**Background**

A large toy brand wants a palm-sized interactive robot puppy for children from three years up. The child poses its head, legs and tail by hand and pushes it along the floor; it answers with light and sound. We supply the brand under a frame contract with price talks every year.

**Goals**

- 200,000 a year, at an ex-works price of about €4.50 packed.
- It barks and lights its eyes when its head is stroked or its nose is pressed, hears a puff at the mouth, and records and replays 8 s of speech.
- The head turns at least 60° each way. From standing, the front legs swing at least 90° forward and the rear legs 90° back. Every pose stays where it is put.
- Two hours of play on one set of batteries, at about 0.2 W.

**Constraints**

- Packed standing with its tail curled forward: at most 115 mm high, 100 mm long and 75 mm wide. At most 80 g with batteries.
- Abuse tests after EN 71-1 and ASTM F963: a 90 N pull for 10 s on head, tail and ears, on the battery cover and along each leg; 67 N across a leg; 0.34 N m of twist on head and legs; falls from 850 mm.
- Batteries are sold in ordinary shops and changed by a parent. They can be reached only with a tool, and the fastener must not come loose from its cover.
- Used indoors, by damp hands.

The maker has a tool room, presses for thermoplastics and rubber, blow moulding, die casting, stamping, machining, ultrasonic welding, sewing, pad printing and circuit assembly, with the usual suppliers of motors, springs, fasteners and electronic parts.

---

**What the brief asks of the structure**

The abuse tests size the parts. The toy's own weight is at most 0.8 N, while a leg must bear 67 N sideways at the paw. Weight matters mainly for holding a pose: 0.8 N on one level leg, 26.2 mm from its pivot, gives 21 mN m.

**Where batteries and sound fit**

1. **Three LR44 cells lie in the belly.** They give 4.5 V, enough for blue eye lamps. Three AAA cells would last longer, but at about 11 g each they take 33 of the 80 g. They are also 44.5 mm long, and the body is only about 50 mm long outside, with contacts still to fit. The LR44 stack is 16.2 mm long and 11.6 mm across. Low in the belly, it also offsets the head a little.

2. **The speaker sits in the head.** The cells fill the belly, and facing leg pivots leave only 18.2 mm between them, too little for a 19.9 mm speaker laid across. The skull has room for it behind a 21-hole grille. Lamps, microphone and nose key are in the head too, so only two leads cross the neck and none enters a leg or the tail.

**Joints that hold a pose and survive a pull**

3. **Leg posts are trapped in the body's seam.** Each leg carries a 7.6 mm post that ends in a 9.3 mm disc. The two body shells close round it in half bores. A snap-in post would need a slit end that gives way when pulled; a screw would need access from inside. The trapped disc needs neither. Post and outer leg half are one moulding in PC, since ABS would be at its yield or just over with 67 N across the leg.

4. **Rubber rings give the friction.** A 1 mm O-ring on each leg post, and one on the neck's, is squeezed by 0.2 mm. Detents would allow only fixed poses, and a tight plastic fit would go slack with a tenth of a millimetre of wear. The legs' grooves lie in the body, so their posts keep their full diameter. I estimate 20 to 50 mN m against the 21 needed; samples must confirm it, and if they lie at the low end the grooves must be shallower.

5. **One leg serves all four corners.** It is symmetrical fore and aft, so turning it half round suits the other side. Every leg has the same two mouldings and roller. From plumb, the front legs swing 108° forward and 30° back, the rear ones 220° back and 36° forward, until shin or paw meets body or chin.

6. **The head turns on a hollow post.** The collar's 11.5 mm post has a 14.4 × 2 mm flange, round which the head shells close. Its bore, 5.7 mm at the narrowest, passes the two-pole supply plug, 4.1 mm across corners. A lug stops the head at 75° each way, so the leads cannot be twisted off. Under 0.34 N m the lug carries about 40 N at 8.5 mm radius, or 4 MPa of shear over 6 × 1.7 mm.

7. **Tail and ears are soft and held from inside.** Both are TPE. The tail's 5.6 mm peg goes through a 5.4 mm hole, whose squeeze holds the pose, and is headed to 8 mm inside. A 90 N pull puts 3.7 MPa on the peg. Each ear has a T-shaped tab trapped in the head seam.

**Rolling on four paws**

8. **Each paw holds a 14 mm ball roller** with flat ends, 3.8 mm below the sole. It is HDPE, which slides well on the PC axle, with at least 0.3 mm play. The axle is part of the outer leg half, and the screw that closes the paw runs into it, so no separate pin is needed.

**A battery cover that stays shut**

9. **The door hooks in front and is screwed at the rear.** Its tongue lies 1.9 mm flat on a sill, so that it stays hooked if the cells bow the door in a fall. A thread in plastic would wear with each battery change, so the M2 screw runs into a steel nut. Its 1.4 mm shank hangs in a 1.7 mm hole that the 2 mm thread does not fall through.

10. **One stamped contact serves both ends of the stack.** Its pip touches plus at one end and centres the spring at the other. A slide switch cuts the plus lead.

**A face that lights and listens**

11. **The eyes are dotted black masks under one clear red visor.** The lamps will stand on the main board directly behind them. The red must stay a pale tint, or it swallows their blue light. The visor is polycarbonate, for clarity and toughness in a fall.

12. **The nose presses a silicone dome with a carbon pill** on to two gold pads. It travels 0.8 mm and closes the key half way. A copper foil under the crown senses stroking; a 6 mm microphone sits behind the chin.

**Making**

- ABS mouldings: head and body shells, collar, inner leg halves, muzzle, nose button, eye mask, frame, door, slider, speaker holder. At 200,000 a year moulds pay, and coloured ABS needs no paint. Walls are mostly 1.3 to 1.6 mm with about 1° of draft. The four head and body shells open without slides: windows and slanted holes are shaped so that the mould halves meet in them. Collar and outer leg half need two slides each for their grooves.
- Other mouldings: visor and outer leg halves in PC, rollers in HDPE, ears and tail in TPE. The dome is pressed in silicone on to its pill.
- Metal: contacts stamped from 0.4 mm DC01 steel and nickel plated against damp; the spring coiled from wire and plated for soldering; the foil blanked from copper tape.
- Boards: three in FR4, still bare in the model but for sockets and switch; controller, sound memory, regulator and lamps aren't in it yet.
- Bought: cells, speaker, microphone, switch, plugs and sockets, O-rings, the carbon pill, door screw and nut, and 22 thread-forming screws in two lengths.

**Assembly and service**

1. Solder and crimp three harnesses on the bench, so that no iron enters a shell.
2. Stake the nut into the lower body shell. Add contacts, slider and switch, and press the two supply leads into the fork on the cell bay.
3. Build four legs: roller, inner half, screw, friction ring. Lay their posts in the half bores.
4. Screw the collar, with its friction ring, to the upper body shell, push in the tail and head its peg.
5. Pass the supply plug up the neck, close the body and drive four screws from below.
6. Build the face: visor, muzzle with nose button, microphone, dome and nose board, foil, eye mask, frame, main board and the face's plug. Set it on the neck post.
7. Screw the speaker under its holder in the rear head shell. Plug in supply and speaker, lay in the ears, close the skull and drive four screws.
8. Insert the cells and screw on the door.

For service, the door's screw gives the cells, and the head's four screws open the way to its two boards. The tail cannot be removed whole.

**Check against the brief**

- Size: met; about 96 mm high, 87 long and 63 wide in the packed pose, against 115, 100 and 75.
- Mass: met by estimate, 63 to 72 g of the 80 allowed; to be weighed.
- Movement: met; head 75° each way and, from standing, front legs 108 − 10 = 98° forward, rear legs 220° back; 60° and twice 90° are asked.
- Holding a pose: to be tested.
- Touch, puff and 8 s of recording: foil, nose key, microphone and speaker provided, the circuit's parts not yet; to be tested with its program.
- Two hours at 0.2 W: 4.5 V × 0.13 Ah ÷ 0.2 W gives 2.9 h on paper. Button cells give far less at this drain of 44 mA, so a miss is likely. To be tested, after a check of the cell maker's discharge curve; if that falls short, the belly needs larger cells.
- 90 N pull: along a leg, applied at the shin's outer face, the post sees 90 × 9.3 ÷ 37.5 mm³ = 22 MPa, little more than a third of PC's yield; the notch at the post's 0.3 mm root about doubles it locally, still under yield. The leg's waist, head, tail, ears and door are to be tested.
- 67 N across a leg: 67 × 26.2 ÷ 37.5 mm³ = 47 MPa, plus 2 MPa of direct pull, makes 49 MPa, nearly a fifth under PC's yield of about 60 MPa. At the root, though, it nears 100 MPa, so the post needs a larger radius and a thicker wall before release. To be tested, and the likeliest to fail; the leg's waist is about as weak. A 90 N sideways pull would bend the leg; whether the tests include one must be asked of the brand.
- Twist: the neck's lug has ample strength, 4 MPa against the 20 or so that ABS bears in shear; head and legs to be tested.
- Falls: to be tested.
- Battery access: met; LR44 cells are sold in ordinary shops, a tool is needed and the screw stays in the door.
- Damp hands: the contacts are nickel plated, but grille and microphone hole are open; to be tested.
- 200,000 a year: served by moulding and stamping.
- Price: not costed; parts, moulds and labour have to be added up against €4.50. Hand-posed joints, one leg for four places, one contact for two, and shells without slides serve it.

One more weak spot is balance. The weight lies only about 5 mm behind the front rollers when the legs are plumb, so the toy tips forward at about 6°. It is therefore packed and shown standing with its front legs 10° forward: 5 + 26.2 × sin 10° = 9.5 mm, which lets it tilt to about 11°. A child who sets the legs plumb loses that again. This stays open: weight must move toward the rump.

design.py (build123d, millimetres) builds the pieces and their assembly, and ends with product, the parts list, where each made piece names the folder of its shop programs. Its other words: bodies: what moves as one, the first standing still; joins: how the copies of a body hold; joints: a tree, each at 0 in the pose drawn; holds_by: the pair that keeps a setting, or hand, or load; lifted: off the floor for this move; flexible: thin and springy; stops: copies that meet at the end of a range; cables: drawn only; order: each copy with the way it comes from, and how far; show: about six seconds of the product at work; set: formed after fitting; bends: pressed aside as the other moves; yearly: how many are made in a year; spec: the ratings, loads, sizes and flows of such a product; turn: leaves its place by turning. Part 1 of 3:

FILE: design.py
"""Pocket robot puppy: six joints posed by hand, a roller in each paw, light and sound in the head."""
from functools import cache
from math import comb, cos, pi, radians, sin, sqrt, tan

from build123d import *


# ---------------------------------------------------------------- mouldings and screws
WALL, THIN_WALL, RIB = 1.6, 1.3, 1.0  # shells; legs and small covers; ribs
DRAFT, PIN_DRAFT, SHUT_OFF = 1.0, 0.7, 4.0  # walls; pins and ribs; edges where the mould's halves meet
GAP = 0.1  # round a piece that is let into another
REACH = 40  # a cut or a rib that runs right through
LIP_HIGH, LIP_FROM, LIP_TO = 0.8, 1.0, 1.55  # stepped lip of a seam, in from the skin
SCREW_D, SCREW_HEAD_D, SCREW_HEAD_HIGH = 2.0, 3.8, 1.65  # thread-forming pan head
SCREW_LONG, LONG_SCREW = 6.0, 8.0  # the long ones close head and body, and hold collar and frame
PILOT_D, CLEAR_D, BOSS_D, WELL_D, WELL_WALL, SCREW_FLOOR = 1.6, 2.4, 4.2, 4.6, 1.1, 1.4
PC_PILOT_D = 1.7  # polycarbonate may crack round a tighter screw
PILOT_DEEP, LONG_PILOT = (length - SCREW_FLOOR + 0.6 for length in (SCREW_LONG, LONG_SCREW))
WIRE_D, BEND_R = 0.7, 2.1  # 30 AWG
PLAY = 0.2  # of a post in its bore
RING_CORD, RING_SQUEEZE, RING_GROOVE = 1.0, 0.2, 1.3  # O-rings whose friction keeps the pose of head and legs
ROOT_R = 0.3  # at the roots of the posts

# ---------------------------------------------------------------- skeleton
# Body: x to the rear, z up, origin on the seam half way between shoulders and hips.
BODY_PITCH, BODY_ROLL, BODY_HIGH = 5.2, 8.1, 14.24
WHEELBASE, TRACK = 30.0, 34.0
NECK_AT, NECK_LEAN, SEAM_LEAN = (-15.1, 0, 15.5), 23.5, 13.5
TAIL_AT, TAIL_LEAN = (21.7, 0, 9.0), 43.0
# leg: (fore or aft, left or right, swing forward from plumb)
LEGS = {"left shoulder": (-1, -1, 83.5), "right shoulder": (-1, 1, 94.0), "left hip": (1, -1, -77.5), "right hip": (1, 1, -82.5)}
SWING = {-1: (-30.3, 108.0), 1: (-220.2, 35.9)}  # from shin on the belly to paw under the chin; from shin on the back to shin on the belly
STANCE = {-1: 10.0, 1: 0.0}  # how far forward of plumb the legs stand, so that the head's weight doesn't tip it

# ---------------------------------------------------------------- skins
# A skin runs through egg-shaped sections. Control rows: the two ends (x, z, x, z) of the section's long axis,
# its half width, how much wider it is toward the second end, how square it is, and how far it lifts with the chest.
# Head: x to the rear, square to the seam; z up the seam; origin in the neck joint.
DECK_X, DECK_LEAN = -20.5, 9.0  # the flat that the muzzle sits on


def deck(z):
    """The point (x, z) of the muzzle's flat at that height."""
    return DECK_X - z * tan(radians(DECK_LEAN)), z


HEAD_SEAM = (0, 0.9, 0, 48.4, 24.7, -0.23, 0.1, 0)
SKULL = (HEAD_SEAM,
         (10.4, 3.6, 10.4, 48.25, 23.3, -0.2, 0.05, 0),
         (16.2, 5.2, 16.2, 43.8, 22.5, -0.16, 0.03, 0),
         (22.1, 16.0, 22.1, 31.6, 13.0, -0.09, 0.01, 0),
         (22.2, 23.1, 22.2, 25.1, 1.1, 0, 0, 0))
FACE = (HEAD_SEAM,
        (-6.2, 1.1, -7.8, 47.4, 24.6, -0.23, 0.09, 0),
        (-10.4, 0.6, -16.3, 44.8, 23.6, -0.23, 0.09, 0),
        (-18.7, 3.8, -19.9, 36.5, 21.8, -0.22, 0.07, 0),
        (*deck(4.8), *deck(27.2), 16.5, -0.18, 0.03, 0))
MUZZLE = ((*deck(4.2), *deck(27.2), 16.8, -0.18, 0.03, 0),
          (-24.7, 4.3, -26.3, 26.6, 16.6, -0.1, 0.01, 0),
          (-30.8, 6.7, -32.1, 25.2, 8.7, -0.05, 0, 0),
          (-31.42, 15.2, -31.52, 16.7, 0.7, 0, 0, 0))
NOSE = ((-30.6, 17.7, -28.4, 24.9, 5.5, 0.18, 0.02, 0),
        (-32.0, 18.2, -29.9, 25.0, 5.2, 0.15, 0.02, 0),
        (-32.8, 19.8, -31.6, 23.8, 3.0, 0.05, 0, 0),
        (-32.3, 21.4, -32.1, 22.1, 0.5, 0, 0, 0))
CHEST_FROM, CHEST_R, CHEST_LONG = -15.0, 14.0, 11.0  # the body's seam rises over the chest in an arc
GIRTH = (-23.7, 0, 25.7, 0, 14.4, 0, 0.17, 1)
BELLY = (GIRTH,
         (-23.0, -7.0, 25.3, -5.9, 14.2, 0, 0.17, 0.4),
         (-19.2, -10.9, 24.4, -8.8, 14.2, -0.26, 0.09, 0),
         (-14.0, -13.7, 14.8, -13.9, 7.7, -0.14, 0, 0),
         (-0.7, -13.9, 2.3, -13.9, 0.8, 0, 0, 0))
BACK = (GIRTH,
        (-23.5, 1.5, 25.2, 8.6, 14.2, 0, 0.17, 0.9),
        (-23.3, 3.0, 20.3, 16.7, 12.7, -0.34, 0.08, 0.8),
        (-23.6, 4.6, 13.5, 12.5, 11.3, -0.59, 0.04, 0.65),
        (-23.6, 6.3, 4.8, 11.2, 11.6, -0.55, 0.03, 0.5),
        (-23.2, 8.1, -1.0, 13.2, 12.5, -0.28, 0.02, 0.35),
        (-22.7, 10.1, -3.5, 16.2, 11.7, -0.05, 0, 0.2),
        (-22.25, 12.39, -7.95, 18.61, 7.8, 0, 0, 0))
# Ear and tail run along a spine. Control rows: x, y, z, half width, half thickness, twist.
EAR = ((4.2, 15.7, 43.6, 12.4, 2.0, -17), (2.8, 23.8, 39.0, 8.8, 2.4, -13), (-1.0, 25.8, 33.0, 11.2, 2.6, -10),
       (5.4, 27.5, 26.0, 6.6, 2.4, -8), (2.9, 29.6, 20.6, 3.6, 2.1, -6), (-2.7, 30.6, 14.2, 3.1, 1.6, -2))
EAR_BLUNT, EAR_CUP_R = (4, 12), 40  # how blunt root and tip are; the radius it is cupped to
TAIL = ((0, 0, 0, 2.9, 2.9, 0), (2.3, 0, 11.3, 2.2, 2.2, 0), (-3.0, 0, 24.3, 5.2, 5.2, 0),
        (-12.1, 0, 22.7, 3.7, 3.7, 0), (-18.0, 0, 21.7, 5.6, 5.6, 0))
TAIL_BLUNT = 12
SECTIONS, TRUNK_SECTIONS, STALK_SECTIONS = 12, 22, 24
TURNS = [radians(turn) for turn in range(0, 360, 15)]  # the points round a section

# ---------------------------------------------------------------- head
HEAD_SCREWS = ((2.3, 10.0, 43.8), (-9.2, 16.2, 14.7))  # x, y, z of the screw head's seat
HEAD_WELL_D, HEAD_SOCKET, HEAD_PILOTS = 4.2, LIP_HIGH + GAP, (LONG_PILOT, 10.0)  # each boss is cored to the wall, and ends in a socket of its well
GRILLE_Z, GRILLE_HOLE_D, GRILLE_RINGS, GRILLE_COUNT = 26.9, 1.1, (8.1, 16.4), 10
SPEAKER_D, SPEAKER_RIM, SPEAKER_MAGNET_D, SPEAKER_DEEP, SPEAKER_X = 19.9, 3.0, 9.4, 4.0, 15.4  # 20 mm mylar speaker
HOLDER_PITCH, HOLDER_WIDE, HOLDER_PAD, HOLDER_NIP = 29.2, 7.0, 1.2, 0.3  # the strap springs by the nip and keeps the speaker from buzzing
HOLDER_X = SPEAKER_X - SPEAKER_DEEP - HOLDER_PAD
THROAT_D, THROAT_FLARE_D, THROAT_HIGH, THROAT_FOOT, THROAT_BLEND = 15.0, 24.0, 4.6, (6.2, -3.0), 4.0  # where the head runs out on to the collar
NECK_POST_D, NECK_BORE_D, NECK_FLANGE_D, NECK_FLANGE_Z, NECK_FLANGE = 11.5, 6.0, 14.4, 4.3, 2.0  # the supply's plug passes the bore
NECK_PAD, NECK_WEB, COLLAR_TOP = (6.0, 3.0), (15.0, 4.5, 12.5), 2.0  # pads on the head's floor; y and heights of the webs; the plate under the post
NECK_RING_D, NECK_RING_Z = 10.0, 1.8  # friction ring
NECK_LUG_R, NECK_LUG_WIDE, NECK_STOP_WIDE, NECK_TURN = 9.7, 6.0, 2.0, 75  # the lug keeps the leads from twisting off
EAR_TURN = 62  # place round the seam
EAR_TAB_X, EAR_TAB_WIDE, EAR_TAB_DEEP, EAR_TAB_R = (-1.8, 4.2), 5.2, 2.6, 0.6  # neck of the T-shaped tab that is trapped in the seam
EAR_HEAD_WIDE, EAR_HEAD, EAR_TOE, EAR_SHOULDER = 9.2, 3.0, 1.5, 7.2  # its head, which also reaches forward under the shell
VISOR_OUTLINE = ((-20.3, 0, 35.5), (-19.9, 3, 35.8), (-18.4, 7, 37.2), (-15.5, 12, 38.4), (-12.2, 16.6, 37.3), (-10.7, 19.9, 33.6), (-11.1, 21.8, 28.8),
                 (-13.1, 22.3, 24.6), (-16.6, 21.5, 21.3), (-20.6, 18.8, 19.6), (-23.6, 14, 19.8), (-23.8, 7, 21), (-23.9, 0, 21.5))
VISOR_APEX = (12, 0, 28)  # its rim leans toward this point
VISOR_THICK, VISOR_SUNK, VISOR_FLOOR_END = 1.1, 0.65, (14.9, 25.5)
TAB_WIDE, TAB_THICK, TAB_BARB, TAB_NOSE = 5.0, 1.2, 0.45, 1.6
VISOR_TABS = ((35.7, 1, -21.5, -15.2), (27.1, -1, -24.4, -19.5))  # z of the barb's side, the way it points, x of root and catch
VISOR_PEG_AT, VISOR_PEG_D, VISOR_PEG_X = (20.7, 28.6), 1.2, -9.6
EYE_AT, EYE_LONG, EYE_WIDE, EYE_SLANT = (14.4, 29.0), 17.0, 11.6, 36
EYE_WALL, DOT_D, DOT_PITCH = 1.0, 1.0, (1.7, 2.0)
FRAME_X, FRAME_THICK, FRAME_LOW, FRAME_HIGH = -9.0, 1.2, 18.0, 34.6
FRAME_SCREW, FRAME_BOSS_D, FRAME_PILOT, SPIGOT_D, LAMP_HOLE_D = (4.6, 31.6), 4.8, 10.7, 3.6, 5.4
BRIDGE_THICK, BRIDGE_HIGH = 1.1, 6.0  # joins the two eye masks
BOARD_THICK, BOARD_HOLE_D = 1.0, 2.2
MAIN_BOARD_X, MAIN_BOARD_SCREW = -4.6, (9.5, 20.4)
MAIN_BOARD_OUTLINE = ((12.5, 9.5), (12.5, 17.5), (17.8, 22.5), (17.8, 32.5), (12.0, 37.5))
PLUGS, PLUG_Z = {"Supply": (2, 1.0), "Speaker": (3, 8.0), "Face": (5, -7.0)}, 12.0  # poles and y of the sockets on the main board; no plug fits another's
PLUG_PITCH, SOCKET_DEEP, SOCKET_HIGH, PLUG_NOSE, PLUG_HIGH, PLUG_GRIP = 1.0, 2.9, 4.25, (1.8, 3.0), 6.3, 0.05  # JST SH, top entry, held by friction
NOSE_Z, NOSE_TRAVEL, NOSE_PLAY = 21.3, 0.8, 0.2
NOSE_LUG_X, NOSE_LUG, NOSE_LUG_SPAN, NOSE_LUG_WIDE, NOSE_PIN_D = -27.0, 1.2, 14.6, 3.0, 2.4
NOSE_BOARD_X, NOSE_SCREW = -21.0, (10.2, 18.3)
NOSE_BOARD_OUTLINE = ((13.2, 13.4), (13.2, 20.4), (5.0, 25.6))
NOSE_PAD = (6.3, 22.6)
DOME_BASE_D, DOME_BASE, DOME_BORE_D, DOME_KEY_D, DOME_HIGH, DOME_WEB = 8.0, 0.8, 5.4, 3.4, 4.0, 0.5
DOME_KEY_GAP, DOME_PRELOAD, DOME_VENT = 0.5, 0.1, (0.8, 0.25)  # the key closes at half of the nose's travel, and the rubber takes the rest
PILL_D, PILL_THICK = 2.5, 0.5  # carbon pill on the key
MOUTH = ((0, 11.4), (1.8, 10.2), (4.6, 9.4), (9.7, 9.6), (14, 11.5), (17.6, 14.4))
MOUTH_WIDE, MOUTH_DEEP = 0.5, 0.3
MIC_HOLE_D, MIC_HOLE_Z = 1.4, 7.6
MIC_D, MIC_LONG, MIC_Z, MIC_X = 6.0, 2.7, 9.6, -22.6  # 6 x 2.7 electret capsule
FOIL_AT, FOIL_LEAN, FOIL_SIZE, FOIL_CORNER, FOIL_THICK = (-6.3, 0, 44.7), 19, (7.0, 9.0), 0.3, 0.1

# ---------------------------------------------------------------- body
SADDLE_AT, SADDLE_R = (-24.3, 33.2), 27.1  # the hollow seat of the collar, (x, z) of its axis
COLLAR_PROUD, COLLAR_SCREW, COLLAR_BOSS_Z = 0.15, (2.5, 5.6), -8.0  # screws in the neck's frame
LEAD_HOLE_X, LEAD_HOLE_D = -12.4, 5.0
BEARING_D, BEARING_OUT, BEARING_IN, BEARING_CHAMFER = 12.0, 14.2, 10.6, 1.0  # half bores for the legs
LEG_RING_Y = (BEARING_IN + BEARING_OUT) / 2
BODY_SCREWS = ((-14.0, 6.6, -6.4), (19.2, 6.6, -5.3))  # x, y, z of the screw head's seat
TAIL_FLANGE_D, TAIL_FLANGE, TAIL_BLEND = 8.8, 1.4, 0.6
TAIL_PEG_D, TAIL_PEG_LONG, TAIL_SQUEEZE, TAIL_LEAD_IN = 5.6, 2.6, 0.2, 0.5  # the squeeze in its hole keeps the pose
TAIL_HEAD_D, TAIL_HEAD = 8.0, 2.6  # formed on the peg with a hot punch, inside the shell
CELL_D, CELL_HIGH, CELL_COUNT, CELLS_AT = 11.6, 5.4, 3, (1.5, 0, -5.8)  # LR44, IEC 60086
CELLS_X = tuple(CELLS_AT[0] + end * CELL_COUNT * CELL_HIGH / 2 for end in (-1, 1))  # minus and plus end of the stack
CONTACT_THICK, CONTACT_WIDE, CONTACT_Z, CONTACT_AXIS = 0.4, 8.0, (-8.2, 1.6), -5.0  # plate; the height of its pip and of the spring
CONTACT_TAG, CONTACT_HOLE_D, CONTACT_HOLE_Z, PIP_D, PIP_HIGH = (2.8, 5.4), 1.5, 4.0, 1.5, 1.4  # the tag's width and top
SPRING_WIRE, SPRING_D, SPRING_FITTED, SPRING_FREE = 0.4, 5.6, 2.8, 5.8  # 2.7 N on the tallest cells, 1.6 N on the shortest
CONTACT_X = CELLS_X[0] - SPRING_FITTED, CELLS_X[1] + PIP_HIGH  # the plates' faces
SLOT_LIP, SLOT_WINDOW, SLOT_PLAY = 0.9, 5.8, 0.2  # T-slots for the plates; the window's width at its foot
BAY_WIDE, BAY_WALL = 12.2, 1.2
GRIP_X, GRIP_Z, GRIP_WIDE, GRIP_SLOT = -1.0, (2.6, 4.8), 3.0, 0.6  # a fork on the bay's roof pinches the neck's two leads, and spares their solder joints
BAY_X, BAY_END = (CONTACT_X[0] + SLOT_PLAY + SLOT_LIP, CONTACT_X[1] - SLOT_PLAY - SLOT_LIP), SLOT_LIP + SLOT_PLAY + CONTACT_THICK + BAY_WALL
DOOR_X, DOOR_TAIL_X, DOOR_TAIL_WIDE, DOOR_CORNER = (-11.5, 13.5), 21.4, 9.0, 1.5
DOOR_FRONT_Z, DOOR_REAR_Z, DOOR_TAIL_Z = -10.7, -9.2, -6.6  # floors of the door's recess
DOOR_SCREW_X, DOOR_WELL_D, DOOR_FLOOR, DOOR_HOLE_D = 17.6, 4.6, 1.5, 1.7  # the screw's thread is run through the hole once, and then can't fall out
TONGUE_WIDE, TONGUE_LONG, TONGUE_THICK = 5.0, 2.6, 1.4  # stays on its sill when the cells bow the door in a fall
WAISTED_D, WAISTED_LONG = 1.4, 4.0  # the captive screw's plain shank
NUT_FLATS, NUT_HIGH, NUT_Z, NUT_BOSS_D, NUT_LUG = 4.0, 1.6, -4.2, 7.0, (2.4, 1.6, 0.6)  # ISO 4032 M2, inside the shell under two staked lugs
SWITCH_X, SWITCH_Z, SWITCH_SIZE, LEVER, LEVER_LONG, SWITCH_TRAVEL = -18.2, -3.2, (4.3, 8.6, 3.5), 1.5, 3.0, 2.0  # SS-12D00 slide switch
SLIDER_SIZE, SLIDER_FLANGE_WIDE, SLIDER_FLANGE, SLIDER_FACE_Z, SLIDER_LEAN = (4.2, 3.4), 6.4, 1.0, -10.0, 41
SLIDER_WINDOW = SLIDER_SIZE[0] + 2 * GAP, SLIDER_SIZE[1] + SWITCH_TRAVEL + 4 * GAP  # the switch stops before the slider does
SWITCH_BOARD_OUTLINE, SWITCH_PAD = ((4.1, -6.2), (4.1, 2.7)), (2.0, -4.5)

# ---------------------------------------------------------------- leg: y outward, origin on the pivot, in the seam of its halves
THIGH_Z, THIGH_R, THIGH_WIDE, THIGH_RIM, RIM_R = -2.2, 9.1, 14.3, -2.3, 0.5
WAIST_WIDE, WAIST_DEEP, WAIST_Z = 8.4, 6.6, (-8.0, -11.4)
SHIN_Z, SHIN_R, SHIN_WIDE = -16.0, 6.6, 12.1
REBATE_WALL, FORK_Z, FORK_NECK = 1.05, -1.0, 4.4  # what is left of the thigh's rim beside the tongue, whose fork ends beside the pivot
SPLINT_GAP, SPLINT_Y, SPLINT_Z = 1.4, THIGH_RIM + RIB + GAP / 2, (-3.0, -13.0, -14.6)  # two ribs behind the tongue carry the waist from pivot to shin
LEG_BLEND = 1.5  # between thigh, waist, shin and paw
PAW_Z, PAW_R, SOLE_Z, SOLE_R, PAW_BOSS_D = -26.6, 9.95, -29.4, 0.4, 7.2  # the screw's boss stands a little proud of the sole
ROLLER_Z, ROLLER_R, ROLLER_WIDE, ROLLER_BORE_D = -26.2, 7.0, 12.2, 5.3
AXLE_D, AXLE_SHOULDER_D, AXLE_SOCKET, PAW_WELL_D, PAW_WELL_Y = 4.8, 6.6, 0.5, 4.3, -7.8  # the screw runs into the roller's axle
LEG_POST_D, LEG_DISC_D, LEG_DISC, LEG_CORE_D, LEG_CORE_Y, LEG_RING_D = 7.6, 9.3, 1.4, 4.4, 4.3, 7.5
SHIN_PIN_D, SHIN_PIN_LONG = 2.2, 2.5  # clocks the halves

# ---------------------------------------------------------------- frames
BODY = Pos(0, 0, BODY_HIGH) * Rot(-BODY_ROLL, -BODY_PITCH, 0)
NECK_IN_BODY = Pos(NECK_AT) * Rot(0, -NECK_LEAN, 0)
TAIL_IN_BODY = Pos(TAIL_AT) * Rot(0, TAIL_LEAN, 0)
NECK_IN_HEAD = Rot(0, SEAM_LEAN - NECK_LEAN, 0)
FOIL_IN_HEAD = Pos(FOIL_AT) * Rot(0, -FOIL_LEAN, 0)
NECK, HEAD = BODY * NECK_IN_BODY, BODY * Pos(NECK_AT) * Rot(0, -SEAM_LEAN, 0)
LEG = {name: BODY * Pos(end * WHEELBASE / 2, side * TRACK / 2, 0) * Rot(0, swing, 0) * Rot(0, 0, 90 - 90 * side) for name, (end, side, swing) in LEGS.items()}
X, Y, Z = Vector(1, 0, 0), Vector(0, 1, 0), Vector(0, 0, 1)
DECK = Plane((DECK_X, 0, 0), x_dir=Y, z_dir=X.rotate(Axis.Y, -DECK_LEAN))
ON = (Align.CENTER, Align.CENTER, Align.MIN)
UNDER = (Align.CENTER, Align.CENTER, Align.MAX)
SIDES = (-1, 1)


# ================================================================ sculpted forms
def blend(rows, t):
    """The row at t, from 0 to 1, along a set of control rows."""
    n = len(rows) - 1
    return [sum(comb(n, k) * t**k * (1 - t) ** (n - k) * size for k, size in enumerate(column)) for column in zip(*rows)]


def chest(x):
    """How far the body's seam has risen at x."""
    return CHEST_R - sqrt(CHEST_R**2 - max(CHEST_FROM - x, 0) ** 2)


def egg_point(row, turn):
    x0, z0, x1, z1, half, egg, full, _ = row
    swell = 1 + full * sin(2 * turn) ** 2
    along = (1 + swell * cos(turn)) / 2
    return Vector(x0 + (x1 - x0) * along, half * sin(turn) * (1 + egg * cos(turn)) * swell, z0 + (z1 - z0) * along)


def skin_point(rows, t, turn):
    row = blend(rows, t)
    return egg_point(row, turn) + Z * row[-1] * chest(egg_point(GIRTH, turn).X)


def skin_normal(rows, t, turn, step=1e-3):
    """The way that points out of the skin."""
    def across(t, turn):
        return (skin_point(rows, t + step, turn) - skin_point(rows, t, turn)).cross(skin_point(rows, t, turn + step) - skin_point(rows, t, turn - step))

    return across(t, turn).normalized() * (1 if across(0, pi / 2).Y > 0 else -1)


def under(rows, t, turn, inset):
    return skin_point(rows, t, turn) - skin_normal(rows, t, turn) * inset


def section(rows, t, inset=0.0):
    """The points of one section, so far under the skin."""
    return [under(rows, t, turn, inset) for turn in TURNS]


def section_plane(rows, t):
    x0, z0, x1, z1 = blend(rows, t)[:4]
    return Plane((x0, 0, z0), x_dir=Y, z_dir=(z1 - z0, 0, x0 - x1))


def flattened(points):
    """An end section, laid flat to close the loft."""
    plane = Plane(sum(points, Vector()) / len(points), z_dir=(points[0] - points[len(points) // 2]).cross(Y))
    return [p.project_to_plane(plane) for p in points]


def crossing(rows, t, turn, inset):
    """Where a line along the skin, so far under it, passes the plane of section t."""
    plane = section_plane(rows, t)
    for _ in range(8):
        here, ahead = (under(rows, s, turn, inset).signed_distance_from_plane(plane) for s in (t, t + 1e-4))
        t -= here * 1e-4 / (ahead - here)
    return t


def loop(points):
    """A smooth closed line through the points of a section, in two halves."""
    half = len(points) // 2
    ways = [((points[k + 1] - points[k - 1]) * 8 - (points[k + 2] - points[k - 2])) / 12 for k in (0, half)]
    return Wire([Edge.make_spline(run, ends, parameters=list(range(half + 1)), scale=False)
                 for run, ends in ((points[:half + 1], ways), (points[half:] + points[:1], ways[::-1]))])


@cache
def dome(rows, inset=0.0, start=0.0):
    """The solid within a skin, or within a face so far under it, from section start on."""
    rings = [section(rows, start + (1 - start) * k / SECTIONS, inset) for k in range(SECTIONS + 1)]
    return Solid.make_loft([loop(points) for points in [flattened(rings[0])] + rings[1:-1] + [flattened(rings[-1])]])


def face(inset=0.0):
    """The front of the head from the seam to the muzzle's flat; a face under it runs on past the seam."""
    return dome(FACE, inset, -0.05 if inset else 0)


@cache
def trunk(inset=0.0):
    """Belly and back as one solid, up to the top of the neck."""
    lines = []
    for turn in TURNS:
        top = crossing(BACK, 1, turn, inset)
        belly = [under(BELLY, k / SECTIONS, turn, inset) for k in range(SECTIONS, 0, -1)]
        line = Edge.make_spline(belly + [under(BACK, top * k / SECTIONS, turn, inset) for k in range(1, SECTIONS + 1)])
        lines.append([line @ (k / TRUNK_SECTIONS) for k in range(TRUNK_SECTIONS + 1)])
    rings = [list(points) for points in zip(*lines)]
    return Solid.make_loft([loop(points) for points in [flattened(rings[0])] + rings[1:]])


def stalk_frame(rows, t, across):
    """Middle, width direction and thickness direction of an ear or a tail at t."""
    *middle, _, _, twist = blend(rows, t)
    ahead = (Vector(blend(rows, t + 1e-3)[:3]) - Vector(middle)).normalized()
    wide = across.rotate(Axis.Z, twist)
    wide = (wide - ahead * wide.dot(ahead)).normalized()
    return Vector(middle), wide, wide.cross(ahead)


def stalk(rows, stations, across, cup=0.0):
    """A loft of ovals along a spine. stations: (t, how far the oval is open there)."""
    rings = []
    for t, size in stations:
        middle, wide, thick = stalk_frame(rows, t, across)
        a, b = (half * size for half in blend(rows, t)[3:5])
        rings.append(loop([middle + wide * (a * cos(turn)) + thick * (b * sin(turn) - cup * (a * cos(turn)) ** 2 / 2) for turn in TURNS]))
    return Solid.make_loft(rings)


def grown(points, by):
    """A closed outline that runs clockwise, moved outward by so much."""
    points = [Vector(p) for p in points]
    return [p + Z.cross((after - before).normalized()) * by for before, p, after in zip(points[-1:] + points, points, points[1:] + points[:1])]


def outline(points, by=0.0):
    """A sketch within a smooth closed line."""
    with BuildSketch() as sketch:
        with BuildLine():
            Spline(*grown(points, by), periodic=True)
        make_face()
    return sketch.sketch


def from_behind(rows, by=0.0):
    """The first section of a part of the head, as a sketch in y and z."""
    return outline([(p.Y, p.Z) for p in section(rows, 0)], by)


def from_above(by=0.0):
    """The body's girth, as a sketch in x and y."""
    return outline([(p.X, -p.Y) for p in section(BELLY, 0)], by)


# ================================================================ plain features
def pair(x, y, z):
    return [Vector(x, side * y, z) for side in SIDES]


def pins(spots, way, d, length=REACH, draft=DRAFT):
    """Round bosses, or their holes: d across at each spot, and widening by the draft along way."""
    with BuildPart() as part:
        with Locations(*[Plane(spot, z_dir=way).location for spot in spots]):
            if draft:
                Cone(d / 2, d / 2 + length * tan(radians(draft)), length, align=ON)
            else:
                Cylinder(d / 2, length, align=ON)
    return part.part


def pilots(spots, way, depth=PILOT_DEEP, d=PILOT_D):
    """Cored holes for the thread-forming screws, with a lead-in."""
    with BuildPart() as part:
        with Locations(*[Plane(spot, z_dir=way).location for spot in spots]):
            Cone(d / 2, d / 2 - depth * tan(radians(PIN_DRAFT)), depth, align=ON)
            Cone(SCREW_D / 2 + GAP, PILOT_D / 2 - GAP, 4 * GAP, align=ON)
    return part.part


def block(xs, ys, zs):
    """A box between two values of each of x, y and z."""
    return Solid.make_box(*(abs(b - a) for a, b in (xs, ys, zs)), Plane(Vector(min(xs), min(ys), min(zs))))


def wide(size):
    return -size / 2, size / 2


def rib(plane, size, length=REACH, draft=PIN_DRAFT):
    """A block of that size on the plane, widening by the draft along its normal."""
    more = 2 * length * tan(radians(draft))
    with BuildPart() as part:
        with BuildSketch(plane):
            Rectangle(*size)
        with BuildSketch(plane.offset(length)):
            Rectangle(size[0] + more, size[1] + more)
        loft()
    return part.part


def facing(way, at):
    """A plane through at that looks along x (sketched in y and z) or along z (sketched in x and y)."""
    return Plane(at, x_dir=Y if abs(way.X) else X, z_dir=way)


# ================================================================ head
def head_lip(outer, inner, high, gap):
    """The lip of the head's seam, or its groove; it leaves a gap at the neck."""
    with BuildPart() as part:
        with BuildSketch(Plane.YZ):
            add(from_behind(SKULL, -outer))
            add(from_behind(SKULL, -inner), mode=Mode.SUBTRACT)
            Rectangle(gap, THROAT_D, mode=Mode.SUBTRACT)
        extrude(amount=high)
    return part.part


def on_throat(half, keep):
    """The front or rear half of the head, blended into the flare with which it stands on the collar."""
    with BuildPart() as throat:
        with BuildSketch(Plane.XZ):
            with BuildLine():
                Polyline((THROAT_FLARE_D / 2, THROAT_HIGH), (0, THROAT_HIGH), (0, THROAT_FOOT[1]), THROAT_FOOT)
                ThreePointArc(THROAT_FOOT, (THROAT_D / 2, 2 * GAP), (THROAT_FLARE_D / 2, THROAT_HIGH))
            make_face()
        revolve(axis=Axis.Z)
    with BuildPart() as part:
        add(NECK_IN_HEAD * throat.part)
        split(bisect_by=Plane.YZ, keep=keep)
        add(half)
        fillet(part.edges().filter_by(lambda edge: edge.bounding_box().max.Z < THROAT_HIGH and min(edge.bounding_box().size) > GAP).filter_by(GeomType.BSPLINE), THROAT_BLEND)
        split(bisect_by=Plane(NECK_IN_HEAD).offset(2 * GAP), keep=Keep.TOP)
    return part.part


def ear_root(side):
    """Where an ear's tab passes the seam; z points out of the head."""
    turn = side * radians(EAR_TURN)
    normal = skin_normal(SKULL, 0, turn)
    return Plane(skin_point(SKULL, 0, turn), x_dir=X, z_dir=(0, normal.Y, normal.Z))


def ear_tab(side, toe=0.0, draft=0.0):
    """An ear's T-shaped tab, or its slot."""
    rear = Plane(ear_root(side).location * Plane.YZ.offset(EAR_TAB_X[1]).location)
    long = EAR_TAB_X[1] - EAR_TAB_X[0]
    with BuildPart() as tab:
        with BuildSketch(rear) as tee:
            with Locations((0, -EAR_TAB_DEEP)):
                Rectangle(EAR_TAB_WIDE, EAR_TAB_DEEP + WALL, align=(Align.CENTER, Align.MIN))
                Rectangle(EAR_HEAD_WIDE, EAR_HEAD, align=(Align.CENTER, Align.MAX))
            fillet(tee.vertices().filter_by_position(Axis.Y, -REACH, 0), EAR_TAB_R)
        extrude(amount=-long - toe, taper=draft)
        with Locations(ear_root(side).location * Pos(EAR_TAB_X[0], 0, -EAR_TAB_DEEP - GAP)):
            Box(REACH, REACH, REACH, align=(Align.MAX, Align.CENTER, Align.MIN), mode=Mode.SUBTRACT)
    return tab.part


def ear_seats(x, way):
    """Flat pads inside a head shell, from x on, for the heads of the ears' tabs."""
    return [rib(Plane(root.origin + X * x, x_dir=root.y_dir, z_dir=way), (EAR_HEAD_WIDE + 1, 2 * (EAR_TAB_DEEP - GAP)), REACH / 4) for root in map(ear_root, SIDES)]


def seam_openings():
    """The neck's bore and the ears' slots, half in each shell."""
    with BuildPart() as part:
        with Locations(NECK_IN_HEAD):
            Cylinder((NECK_POST_D + PLAY) / 2, 4 * NECK_FLANGE_Z)
        add([ear_tab(side) for side in SIDES])
    return part.part


def head_screws(forward=0.0):
    """The seats of the head's four screws, or the places so far before them."""
    return [spot for x, y, z in HEAD_SCREWS for spot in pair(x - forward, y, z)]


def make_rear_head_shell():
    speaker = Vector(SPEAKER_X, 0, GRILLE_Z)
    seat = speaker - X * (SPEAKER_RIM - 0.5)
    tubes = pins(head_screws(SCREW_FLOOR + HEAD_SOCKET), X, HEAD_WELL_D + 2 * WELL_WALL, draft=PIN_DRAFT)
    with BuildPart() as ring:  # speaker seat with four ledges
        add(pins([seat], X, SPEAKER_D + 3 * GAP + 2 * RIB, SPEAKER_D / 2))
        add(pins([seat], X, SPEAKER_D + 4 * GAP, SPEAKER_D / 2, -DRAFT), mode=Mode.SUBTRACT)
        for turn in range(0, 360, 90):
            ledge = facing(X, speaker).location * Rot(0, 0, turn + 45) * Pos(SPEAKER_D / 2 - 0.2, 0, 0)
            add(rib(Plane(ledge), (1.4, RIB), SPEAKER_D / 2, DRAFT))
    with BuildPart() as room:
        add(dome(SKULL, WALL, -0.1))
        add([tubes, ring.part, *ear_seats(LIP_HIGH + 4 * GAP, X)], mode=Mode.SUBTRACT)
        add(pins(pair(HOLDER_X, HOLDER_PITCH / 2, GRILLE_Z), X, BOSS_D), mode=Mode.SUBTRACT)
        with Locations(NECK_IN_HEAD * Pos(0, 0, NECK_FLANGE_Z - GAP / 2)):  # ledge under the neck's flange
            Box(REACH, REACH, NECK_FLANGE_Z, align=UNDER, mode=Mode.SUBTRACT)
        for side in SIDES:  # against a pull on the head the floor is thicker, and webs tie it to the lower screws
            add(NECK_IN_HEAD * rib(facing(X, (-3, side * (NECK_LUG_R + 0.5 + NECK_PAD[0] / 2), NECK_FLANGE_Z)), NECK_PAD, REACH / 2), mode=Mode.SUBTRACT)
            y, low, high = NECK_WEB
            add(rib(facing(X, (LIP_HIGH + 4 * GAP, side * y, (low + high) / 2)), (RIB, high - low), REACH / 2), mode=Mode.SUBTRACT)
    with BuildPart() as shell:
        add(on_throat(dome(SKULL), Keep.TOP))
        add(room.part, mode=Mode.SUBTRACT)
        x, y, z = HEAD_SCREWS[1]  # the lower wells reach on past the seam, so that the face's bosses are short
        tip = x - SCREW_FLOOR - HEAD_SOCKET
        add(pins(pair(tip, y, z), X, HEAD_WELL_D + 2 * WELL_WALL, -tip, PIN_DRAFT))
        add(head_lip(LIP_FROM - GAP / 2, WALL + 5 * GAP, LIP_HIGH + GAP, THROAT_FLARE_D), mode=Mode.SUBTRACT)
        add([pins(head_screws(), X, HEAD_WELL_D, draft=PIN_DRAFT), seam_openings()], mode=Mode.SUBTRACT)
        add(pins(head_screws(SCREW_FLOOR), -X, BOSS_D + 2 * GAP, HEAD_SOCKET, 2 * SHUT_OFF), mode=Mode.SUBTRACT)
        add(pins(head_screws(), -X, CLEAR_D, SCREW_FLOOR, 0), mode=Mode.SUBTRACT)
        add(pilots(pair(HOLDER_X, HOLDER_PITCH / 2, GRILLE_Z), X), mode=Mode.SUBTRACT)
        with BuildSketch(facing(X, speaker)):  # grille
            Circle(GRILLE_HOLE_D / 2)
            for d in GRILLE_RINGS:
                with PolarLocations(d / 2, GRILLE_COUNT):
                    Circle(GRILLE_HOLE_D / 2)
        extrude(amount=SPEAKER_D / 2, mode=Mode.SUBTRACT)
    return shell.part


def visor_cone(by=0.0):
    """All that lies within the visor's rim; below, the rim follows the muzzle."""
    apex = Vector(VISOR_APEX)
    rim = [Vector(x, side * y, z) - apex for side in SIDES for x, y, z in VISOR_OUTLINE[::side][:-1]]
    rim = grown([(p.Y * REACH / -p.X, p.Z * REACH / -p.X) for p in rim], by)
    with BuildPart() as part:
        add(Solid.make_loft([loop([apex + Vector(-REACH, p.X, p.Y) * share for p in rim]) for share in (0.4, 1)], ruled=True))
        with BuildSketch(Plane.YZ):
            add(from_behind(MUZZLE, -by - GAP / 2))
        extrude(amount=-REACH, mode=Mode.SUBTRACT)
    return part.part


def eye_tubes(by, back=FRAME_X, outward=0.0, draft=1.5 * DRAFT):
    """Both eyes' outlines, grown by so much at the frame and tapering forward."""
    with BuildPart() as part:
        for side in SIDES:
            for x in (back, FRAME_X - REACH / 2):
                more = by + (x - FRAME_X) * tan(radians(draft))
                with BuildSketch(Plane.YZ.offset(x)):
                    with Locations((side * (EYE_AT[0] + outward), EYE_AT[1])):
                        Ellipse(EYE_LONG / 2 + more, EYE_WIDE / 2 + more, rotation=90 + side * EYE_SLANT)
            loft()
    return part.part


def eye_corners(by=0.0):
    """The outer corners of the eyes, where the visor's recess has no floor."""
    y, z = (size + REACH / 2 - by for size in VISOR_FLOOR_END)
    return [rib(facing(-X, spot), (REACH, REACH), REACH, SHUT_OFF) for spot in pair(FRAME_X + 1, y, z)]


def tab_slots():
    return [block((-REACH, catch + 1), wide(TAB_WIDE + 4 * GAP), (z + way * GAP, z - way * (TAB_THICK + 2 * TAB_BARB))) for z, way, _, catch in VISOR_TABS]


def neck_stop(side):
    """A rib beside the neck's flange; its end lies flat on the lug's flank when the head is fully turned."""
    flank = NECK_IN_HEAD * Rot(0, 0, side * NECK_TURN) * Plane((0, side * NECK_LUG_WIDE / 2, 0), z_dir=Y * side).location
    with BuildPart() as stop:
        add(rib(facing(-X, (1, side * ((NECK_FLANGE_D + NECK_STOP_WIDE) / 2 + 3 * GAP), NECK_FLANGE_Z)), (NECK_STOP_WIDE, 2 * NECK_FLANGE), REACH))
        split(bisect_by=Plane(flank), keep=Keep.TOP)
    return stop.part


def make_front_head_shell():
    screws = head_screws(SCREW_FLOOR)
    frame_screws = pair(FRAME_X - BRIDGE_THICK, *FRAME_SCREW)
    nose, nose_screws = Vector(NOSE_BOARD_X, 0, NOSE_Z), pair(NOSE_BOARD_X, *NOSE_SCREW)
    with BuildPart() as room:
        add(face(WALL))
        split(bisect_by=DECK.offset(WALL), keep=Keep.TOP)
        split(bisect_by=Plane(FOIL_IN_HEAD), keep=Keep.BOTTOM)  # a flat for the touch foil
        add([pins(screws, -X, BOSS_D), pins(frame_screws, -X, FRAME_BOSS_D, draft=PIN_DRAFT), *ear_seats(0, -X)], mode=Mode.SUBTRACT)
        add([pins([nose], -X, DOME_BASE_D + 1.6, 5), pins(nose_screws, -X, BOSS_D + 2 * RIB, 5)], mode=Mode.SUBTRACT)  # seat of the nose board
        for z, way, _, catch in VISOR_TABS:  # catches for the visor
            add(rib(facing(-X, (catch, 0, z + way * 0.5)), (TAB_WIDE, 1.4), 8), mode=Mode.SUBTRACT)
        add([neck_stop(side) for side in SIDES], mode=Mode.SUBTRACT)
    with BuildPart() as recess:
        add(visor_cone())
        with BuildPart(mode=Mode.SUBTRACT):  # its floor, which ends short of the outer corners of the eyes
            add(face(VISOR_SUNK))
            add(eye_corners(), mode=Mode.SUBTRACT)
    with BuildPart() as shell:
        add(on_throat(face(), Keep.BOTTOM))
        add(room.part, mode=Mode.SUBTRACT)
        add(head_lip(LIP_FROM, LIP_TO, LIP_HIGH, THROAT_FLARE_D + 4 * GAP))
        add(pins(pair(0, *HEAD_SCREWS[0][1:]), X, BOSS_D - GAP / 2, HEAD_SOCKET, -DRAFT))
        add(pins(frame_screws, X, SPIGOT_D, BRIDGE_THICK - 2 * GAP, -2 * DRAFT))  # they locate the eye mask
        add(recess.part, mode=Mode.SUBTRACT)
        add(eye_tubes(2.5 * GAP, -3, 1.5 * GAP), mode=Mode.SUBTRACT)
        add([*tab_slots(), seam_openings()], mode=Mode.SUBTRACT)
        add(NECK_IN_HEAD * block((0, NECK_POST_D), wide(NECK_POST_D + PLAY), (0, 2 * NECK_FLANGE_Z)), mode=Mode.SUBTRACT)  # lets the neck's post in past the lip
        add([pilots(pair(x - SCREW_FLOOR, y, z), -X, deep) for (x, y, z), deep in zip(HEAD_SCREWS, HEAD_PILOTS)], mode=Mode.SUBTRACT)
        add(pilots([s + X * (BRIDGE_THICK - 2 * GAP) for s in frame_screws], -X, FRAME_PILOT), mode=Mode.SUBTRACT)
        with BuildSketch(Plane.YZ.offset(NOSE_LUG_X + NOSE_LUG + NOSE_TRAVEL)):  # stops of the nose button
            with GridLocations(NOSE_LUG_SPAN - 2.4, 0, 2, 1), Locations((0, NOSE_Z)):
                Rectangle(1.6, NOSE_LUG_WIDE - 0.6)
        extrude(amount=2)
        add(pins([nose], -X, DOME_BASE_D + 2 * GAP, DOME_BASE, 0), mode=Mode.SUBTRACT)
        add(pins([nose], -X, DOME_BASE_D - 1.2, 6, 0), mode=Mode.SUBTRACT)
        add(pins(nose_screws, -X, BOSS_D + 3 * GAP, 6), mode=Mode.SUBTRACT)
        add(pins([(DECK_X + 2, 0, MIC_Z)], -X, MIC_D + 6 * GAP, 6, 0), mode=Mode.SUBTRACT)  # the microphone goes in on its leads
    return shell.part

def make_visor():
    with BuildPart() as visor:
        add(visor_cone(-1.5 * GAP))
        with BuildPart(mode=Mode.SUBTRACT):
            add(face(VISOR_SUNK - GAP / 2))
            add(pins(pair(VISOR_PEG_X, *VISOR_PEG_AT), -X, VISOR_PEG_D, 10, PIN_DRAFT), mode=Mode.SUBTRACT)
        for z, way, root, catch in VISOR_TABS:  # snap tabs
            with BuildPart():
                with BuildSketch(Plane.XZ):
                    Polygon((root, z), (catch + GAP, z), (catch + GAP, z + way * TAB_BARB), (catch + 5 * GAP, z + way * TAB_BARB),
                            (catch + TAB_NOSE, z - way * GAP), (catch + TAB_NOSE, z - way * (TAB_THICK - GAP)), (root, z - way * TAB_THICK), align=None)
                extrude(amount=TAB_WIDE, both=True)
                add(rib(facing(X, (root, 0, z)), (TAB_WIDE, TAB_WIDE), 10, -SHUT_OFF), mode=Mode.INTERSECT)
        add(face(VISOR_SUNK - GAP / 2 - VISOR_THICK), mode=Mode.INTERSECT)
    return visor.part


def eye_dots():
    """Where the lamps shine through, in y and z: a grid within each eye."""
    dots = []
    for column in range(-4, 5):
        for row in range(-4, 5):
            spot = Vector(column * DOT_PITCH[0], (row + column % 2 / 2) * DOT_PITCH[1])
            along = spot.rotate(Axis.Z, -90 - EYE_SLANT)
            margin = EYE_WALL + DOT_D / 2 + 2 * GAP
            if (along.X / (EYE_LONG / 2 - margin)) ** 2 + (along.Y / (EYE_WIDE / 2 - margin)) ** 2 < 1:
                dots += [(side * (EYE_AT[0] + spot.X), EYE_AT[1] + spot.Y) for side in SIDES]
    return dots


def eye_room(depth):
    """The inside of both eye masks, up to that depth under the head's skin."""
    with BuildPart() as room:
        add(eye_tubes(-EYE_WALL, FRAME_X + 1))
        add(face(depth), mode=Mode.INTERSECT)
        add(pins(pair(FRAME_X + 1, *VISOR_PEG_AT), -X, VISOR_PEG_D + 2 * EYE_WALL + 3 * GAP, 12), mode=Mode.SUBTRACT)
    return room.part


def make_eye_mask():
    with BuildPart() as mask:
        add(eye_tubes(0))
        add(face(VISOR_SUNK + GAP), mode=Mode.INTERSECT)
        with BuildSketch(Plane.YZ.offset(FRAME_X)):  # bridge
            with Locations((0, FRAME_SCREW[1])):
                Rectangle(2 * EYE_AT[0] - 2, BRIDGE_HIGH)
        extrude(amount=-BRIDGE_THICK)
        add(eye_room(VISOR_SUNK + GAP + EYE_WALL), mode=Mode.SUBTRACT)
        add(pins(pair(FRAME_X, *FRAME_SCREW), -X, SPIGOT_D + 3 * GAP, BRIDGE_THICK, 0), mode=Mode.SUBTRACT)
        add(pins(pair(FRAME_X, *VISOR_PEG_AT), -X, VISOR_PEG_D + 3 * GAP, 12), mode=Mode.SUBTRACT)
        with BuildSketch(Plane.YZ.offset(FRAME_X)):
            with Locations(*eye_dots()):
                Circle(DOT_D / 2)
        extrude(amount=-REACH / 2, mode=Mode.SUBTRACT)
    return mask.part


def make_head_frame():  # closes the eyes from behind and carries the main board
    screws = pair(MAIN_BOARD_X, *MAIN_BOARD_SCREW)
    with BuildPart() as frame:
        with BuildSketch(Plane.YZ.offset(FRAME_X)):
            with Locations((0, (FRAME_LOW + FRAME_HIGH) / 2)):
                RectangleRounded(2 * MAIN_BOARD_SCREW[0] + BOSS_D + 2, FRAME_HIGH - FRAME_LOW + 1, 2)
            for side in SIDES:
                with Locations((side * EYE_AT[0], EYE_AT[1])):
                    Ellipse((EYE_LONG - EYE_WALL) / 2, (EYE_WIDE - EYE_WALL) / 2, rotation=90 + side * EYE_SLANT)
            with Locations(*[(side * EYE_AT[0], EYE_AT[1]) for side in SIDES]):
                Circle(LAMP_HOLE_D / 2, mode=Mode.SUBTRACT)
            with Locations(*[(side * FRAME_SCREW[0], FRAME_SCREW[1]) for side in SIDES]):
                Circle(CLEAR_D / 2, mode=Mode.SUBTRACT)
        extrude(amount=FRAME_THICK)
        add(pins(screws, -X, BOSS_D, MAIN_BOARD_X - FRAME_X))
        add(pins(pair(FRAME_X, *MAIN_BOARD_SCREW), -X, BOSS_D - 0.6, 2.2, -DRAFT))
        add(pilots(screws, -X, PILOT_DEEP + 0.4), mode=Mode.SUBTRACT)
    return frame.part


def muzzle_room(inset):
    return dome(MUZZLE, inset, -0.1)


def nose_prism(by, x):
    with BuildPart() as part:
        with BuildSketch(Plane.YZ.offset(x)):
            add(from_behind(NOSE, by))
        extrude(amount=-8)
    return part.part


def make_muzzle():
    screws, mic = pair(NOSE_BOARD_X - GAP / 2, *NOSE_SCREW), Vector(MIC_X, 0, MIC_Z)
    with BuildPart() as socket:  # holds the microphone behind a sound chamber
        add(pins([mic - X * 0.4], -X, MIC_D + 2 * RIB, 10))
        add(pins([mic], -X, MIC_D - 1, 10, -DRAFT), mode=Mode.SUBTRACT)
    with BuildPart() as room:
        add(muzzle_room(THIN_WALL))
        add(nose_prism(NOSE_PLAY + RIB, NOSE_LUG_X - GAP / 2), mode=Mode.SUBTRACT)  # guide of the nose
        with BuildPart(mode=Mode.SUBTRACT):  # above the lugs it runs on to the end of the button
            add(nose_prism(NOSE_PLAY + RIB, NOSE_LUG_X + NOSE_LUG + NOSE_TRAVEL))
            split(bisect_by=Plane.XY.offset(NOSE_Z + NOSE_LUG_WIDE - 0.5), keep=Keep.TOP)
        add([pins(screws, -X, BOSS_D, 12), socket.part], mode=Mode.SUBTRACT)
    with BuildPart() as mouth:
        with BuildSketch(Plane.YZ.offset(DECK_X)):
            with BuildLine():
                upper = Spline(*[(y, z + MOUTH_WIDE / 2) for y, z in MOUTH])
                lower = Spline(*[(y, z - MOUTH_WIDE / 2) for y, z in MOUTH])
                Line(upper @ 1, lower @ 1)
                mirror(about=Plane.YZ)
            make_face()
        extrude(amount=-12)
        add(muzzle_room(MOUTH_DEEP), mode=Mode.SUBTRACT)
    with BuildPart() as muzzle:
        add(dome(MUZZLE))
        add(room.part, mode=Mode.SUBTRACT)
        add(mouth.part, mode=Mode.SUBTRACT)
        add(pins(screws, -X, BOSS_D - GAP, 4, PIN_DRAFT))  # bosses through the head's flat
        add(pilots(screws, -X, PILOT_DEEP + 0.4), mode=Mode.SUBTRACT)
        add(nose_prism(NOSE_PLAY, NOSE_LUG_X + NOSE_LUG + NOSE_TRAVEL + GAP), mode=Mode.SUBTRACT)
        add(pins([mic], -X, MIC_D + 2 * GAP, MIC_LONG, 0), mode=Mode.SUBTRACT)
        add(pins([(MIC_X, 0, MIC_HOLE_Z)], -X, MIC_HOLE_D, 10, 0), mode=Mode.SUBTRACT)
    return muzzle.part


def make_nose_button():
    back = NOSE_LUG_X + NOSE_LUG
    rim = section(NOSE, 0)
    with BuildPart() as button:
        add(Solid.make_loft([loop([Vector(back, p.Y * 1.01, NOSE_Z + (p.Z - NOSE_Z) * 1.015) for p in rim]), loop(rim)]))
        add(dome(NOSE))
        add(block((NOSE_LUG_X, back), wide(NOSE_LUG_SPAN), (NOSE_Z - NOSE_LUG_WIDE / 2, NOSE_Z + NOSE_LUG_WIDE / 2)))  # three lugs
        add(block((NOSE_LUG_X, back), wide(NOSE_LUG_WIDE), (NOSE[0][1] - NOSE_PLAY - RIB, NOSE_Z)))
        with BuildSketch(Plane.YZ.offset(back)):  # cored from behind
            add(from_behind(NOSE, -RIB))
        with BuildSketch(Plane((-29.9, 0, NOSE_Z), x_dir=Y, z_dir=(cos(radians(17)), 0, -sin(radians(17))))):
            Ellipse(3.8, 2.4)
        loft(mode=Mode.SUBTRACT)
        add(pins([(NOSE_BOARD_X - DOME_HIGH + DOME_PRELOAD, 0, NOSE_Z)], -X, NOSE_PIN_D, 6))
    return button.part


def make_nose_dome():  # moulded on to the carbon pill, which bridges two pads of the nose board
    base, bore, key = DOME_BASE_D / 2, DOME_BORE_D / 2, DOME_KEY_D / 2
    tip, shoulder = DOME_KEY_GAP + PILL_THICK, DOME_HIGH - 1.0
    with BuildPart() as dome:
        with BuildSketch(Plane.XZ):
            Polygon((0, tip), (PILL_D / 2, tip), (PILL_D / 2 + GAP / 2, shoulder - 0.7), (key, shoulder - 0.7), (bore, DOME_BASE - 0.2), (bore, 0),
                    (base, 0), (base, DOME_BASE), (bore + DOME_WEB, DOME_BASE), (key + GAP, shoulder), (key, DOME_HIGH), (0, DOME_HIGH), align=None)
        revolve(axis=Axis.Z)
        Box(DOME_BASE_D + 1, *DOME_VENT, align=ON, mode=Mode.SUBTRACT)  # lets the air out and in
    return dome.part


def make_speaker_holder():
    with BuildPart() as holder:
        with BuildSketch():
            SlotCenterToCenter(HOLDER_PITCH, HOLDER_WIDE - 1)
            Circle(SPEAKER_MAGNET_D / 2)
            with GridLocations(HOLDER_PITCH, 0, 2, 1):
                Circle(CLEAR_D / 2, mode=Mode.SUBTRACT)
        extrude(amount=-SCREW_FLOOR)
        with BuildSketch():
            Circle(SPEAKER_MAGNET_D / 2 - 0.5)
            Circle(SPEAKER_MAGNET_D / 2 - 0.5 - RIB, mode=Mode.SUBTRACT)
        extrude(amount=HOLDER_PAD + HOLDER_NIP)
    return holder.part


def make_right_ear():
    ts = [(1 - cos(radians(4 + 172 * k / STALK_SECTIONS))) / 2 for k in range(STALK_SECTIONS + 1)]
    stations = [(t, sqrt((1 - (1 - t) ** EAR_BLUNT[0]) * (1 - t ** EAR_BLUNT[1]))) for t in ts]
    with BuildPart() as ear:
        add(stalk(EAR, stations, X, 1 / EAR_CUP_R))
        add(ear_tab(1, EAR_TOE, PIN_DRAFT))
        with BuildSketch(ear_root(1).offset(-2 * GAP)):  # shoulder that seats on the head
            with Locations((sum(EAR_TAB_X) / 2, 0)):
                Rectangle(EAR_TAB_X[1] - EAR_TAB_X[0], EAR_SHOULDER)
        extrude(amount=WALL + 0.5)
    return ear.part


def make_left_ear():
    with BuildPart() as ear:
        add(make_right_ear())
        mirror(about=Plane.XZ, mode=Mode.REPLACE)
    return ear.part


def make_touch_foil():  # senses a hand on the crown
    with BuildPart() as foil:
        with BuildSketch():
            RectangleRounded(*FOIL_SIZE, FOIL_CORNER)
        extrude(amount=-FOIL_THICK)
    return foil.part


def board(corners, holes):
    """A bare circuit board, from the corners and screw holes of its right half."""
    with BuildPart() as part:
        with BuildSketch() as sketch:
            Polygon(*corners, *[(-x, y) for x, y in corners[::-1]], align=None)
            fillet(sketch.vertices(), 1)
            for x, y in holes:
                with Locations((x, y), (-x, y)):
                    Circle(BOARD_HOLE_D / 2, mode=Mode.SUBTRACT)
        extrude(amount=BOARD_THICK)
    return part.part


def make_main_board():  # controller, sound memory and the two eye lamps
    return board(MAIN_BOARD_OUTLINE, [MAIN_BOARD_SCREW])


def make_nose_board():
    return board(NOSE_BOARD_OUTLINE, [NOSE_SCREW])


def make_switch_board():
    return board(SWITCH_BOARD_OUTLINE, [])


# ================================================================ body
def below_seam(by=0.0):
    """All that lies under the body's seam, or under a face so far above it."""
    far = CHEST_FROM - CHEST_LONG
    with BuildPart() as part:
        with BuildSketch(Plane.XZ):
            with BuildLine():
                TangentArc((CHEST_FROM, by), (far, by + chest(far)), tangent=(-1, 0))
                Polyline((far, by + chest(far)), (-2 * REACH, by + chest(far)), (-2 * REACH, -2 * REACH), (2 * REACH, -2 * REACH), (2 * REACH, by), (CHEST_FROM, by))
            make_face()
        extrude(amount=2 * REACH, both=True)
    return part.part


def body_lip(outer, inner, high, gap):
    """The lip of the body's seam, or its groove: behind the shoulders, with a gap at the hips."""
    with BuildPart() as part:
        with BuildSketch(Plane.XY.offset(GAP)):
            add(from_above(-outer))
            add(from_above(-inner), mode=Mode.SUBTRACT)
            with Locations(((gap - WHEELBASE) / 2, 0)):
                Rectangle(REACH, REACH, align=(Align.MAX, Align.CENTER), mode=Mode.SUBTRACT)
            with Locations((WHEELBASE / 2, 0)):
                Rectangle(gap, REACH, mode=Mode.SUBTRACT)
        extrude(amount=-high - GAP)
    return part.part


def saddle(by=0.0):
    with BuildPart() as part:
        with Locations((SADDLE_AT[0], 0, SADDLE_AT[1])):
            Cylinder(SADDLE_R + by, 2 * REACH, rotation=(90, 0, 0))
    return part.part


def on_pivots(d, y0, y1):
    """A round on each of the four leg pivots, from y0 out to y1."""
    return [pins([(end * WHEELBASE / 2, side * y0, 0) for end in SIDES], Y * side, d, y1 - y0, 0) for side in SIDES]


def at_pivots(part):
    """Four copies of a feature that is built about the y axis, toward the right."""
    return [Pos(end * WHEELBASE / 2, 0, 0) * Rot(0, 0, 90 - 90 * side) * part for end in SIDES for side in SIDES]


def thrust_rooms(d, y, far):
    """Round rooms from the bearings' faces at y to far; each face has draft from the seam."""
    seam = y + d / 2 * tan(radians(DRAFT)) * (1 if far < y else -1)
    with BuildPart() as room:
        with BuildSketch(Plane.YZ):
            Polygon((seam, 0), (2 * y - seam, d), (far, d), (far, -d), (2 * y - seam, -d), align=None)
        extrude(amount=d, both=True)
        Cylinder(d / 2, REACH, rotation=(90, 0, 0), mode=Mode.INTERSECT)
    return at_pivots(room.part)


def leg_bosses():
    foot, r = BEARING_IN - 0.8, BEARING_D / 2
    with BuildPart() as boss:
        with BuildSketch():
            with BuildLine():
                Polyline((r - BEARING_CHAMFER, BEARING_OUT), (0, BEARING_OUT), (0, foot), (r, foot), (r, LEG_RING_Y - 1))
                TangentArc((r, LEG_RING_Y - 1), (r - BEARING_CHAMFER, BEARING_OUT), tangent=(0, 1))
            make_face()
        revolve(axis=Axis.Y)
    return at_pivots(boss.part)


def leg_bores():
    """The four bores of the legs, each with a groove for the friction ring and a flat for the leg's shoulder; half in each shell."""
    groove = on_pivots(LEG_POST_D + 2 * (RING_CORD - RING_SQUEEZE), LEG_RING_Y - RING_GROOVE / 2, LEG_RING_Y + RING_GROOVE / 2)
    return on_pivots(LEG_POST_D + PLAY, BEARING_IN - 1, BEARING_OUT + 1) + groove + thrust_rooms(LEG_DISC_D + 4 * GAP, BEARING_OUT, BEARING_OUT + 2)


def disc_rooms():
    return thrust_rooms(LEG_DISC_D + 0.6, BEARING_IN, BEARING_IN - LEG_DISC - 4 * GAP)


@cache
def body_room():
    """The inside of the body, less the bearings of the legs."""
    with BuildPart() as room:
        add(trunk(WALL))
        for end in SIDES:
            for at in pair(end * WHEELBASE / 2, BEARING_IN + REACH / 8, 0):
                add([rib(facing(way, at), (BEARING_D - 0.4, REACH / 4), REACH / 2, DRAFT) for way in (Z, -Z)], mode=Mode.SUBTRACT)
        add(disc_rooms())
    return room.part


def collar_screws(z):
    """The collar's two screws at that height of the neck, in the body."""
    return [(NECK_IN_BODY * Pos(spot)).position for spot in pair(*COLLAR_SCREW, z)]
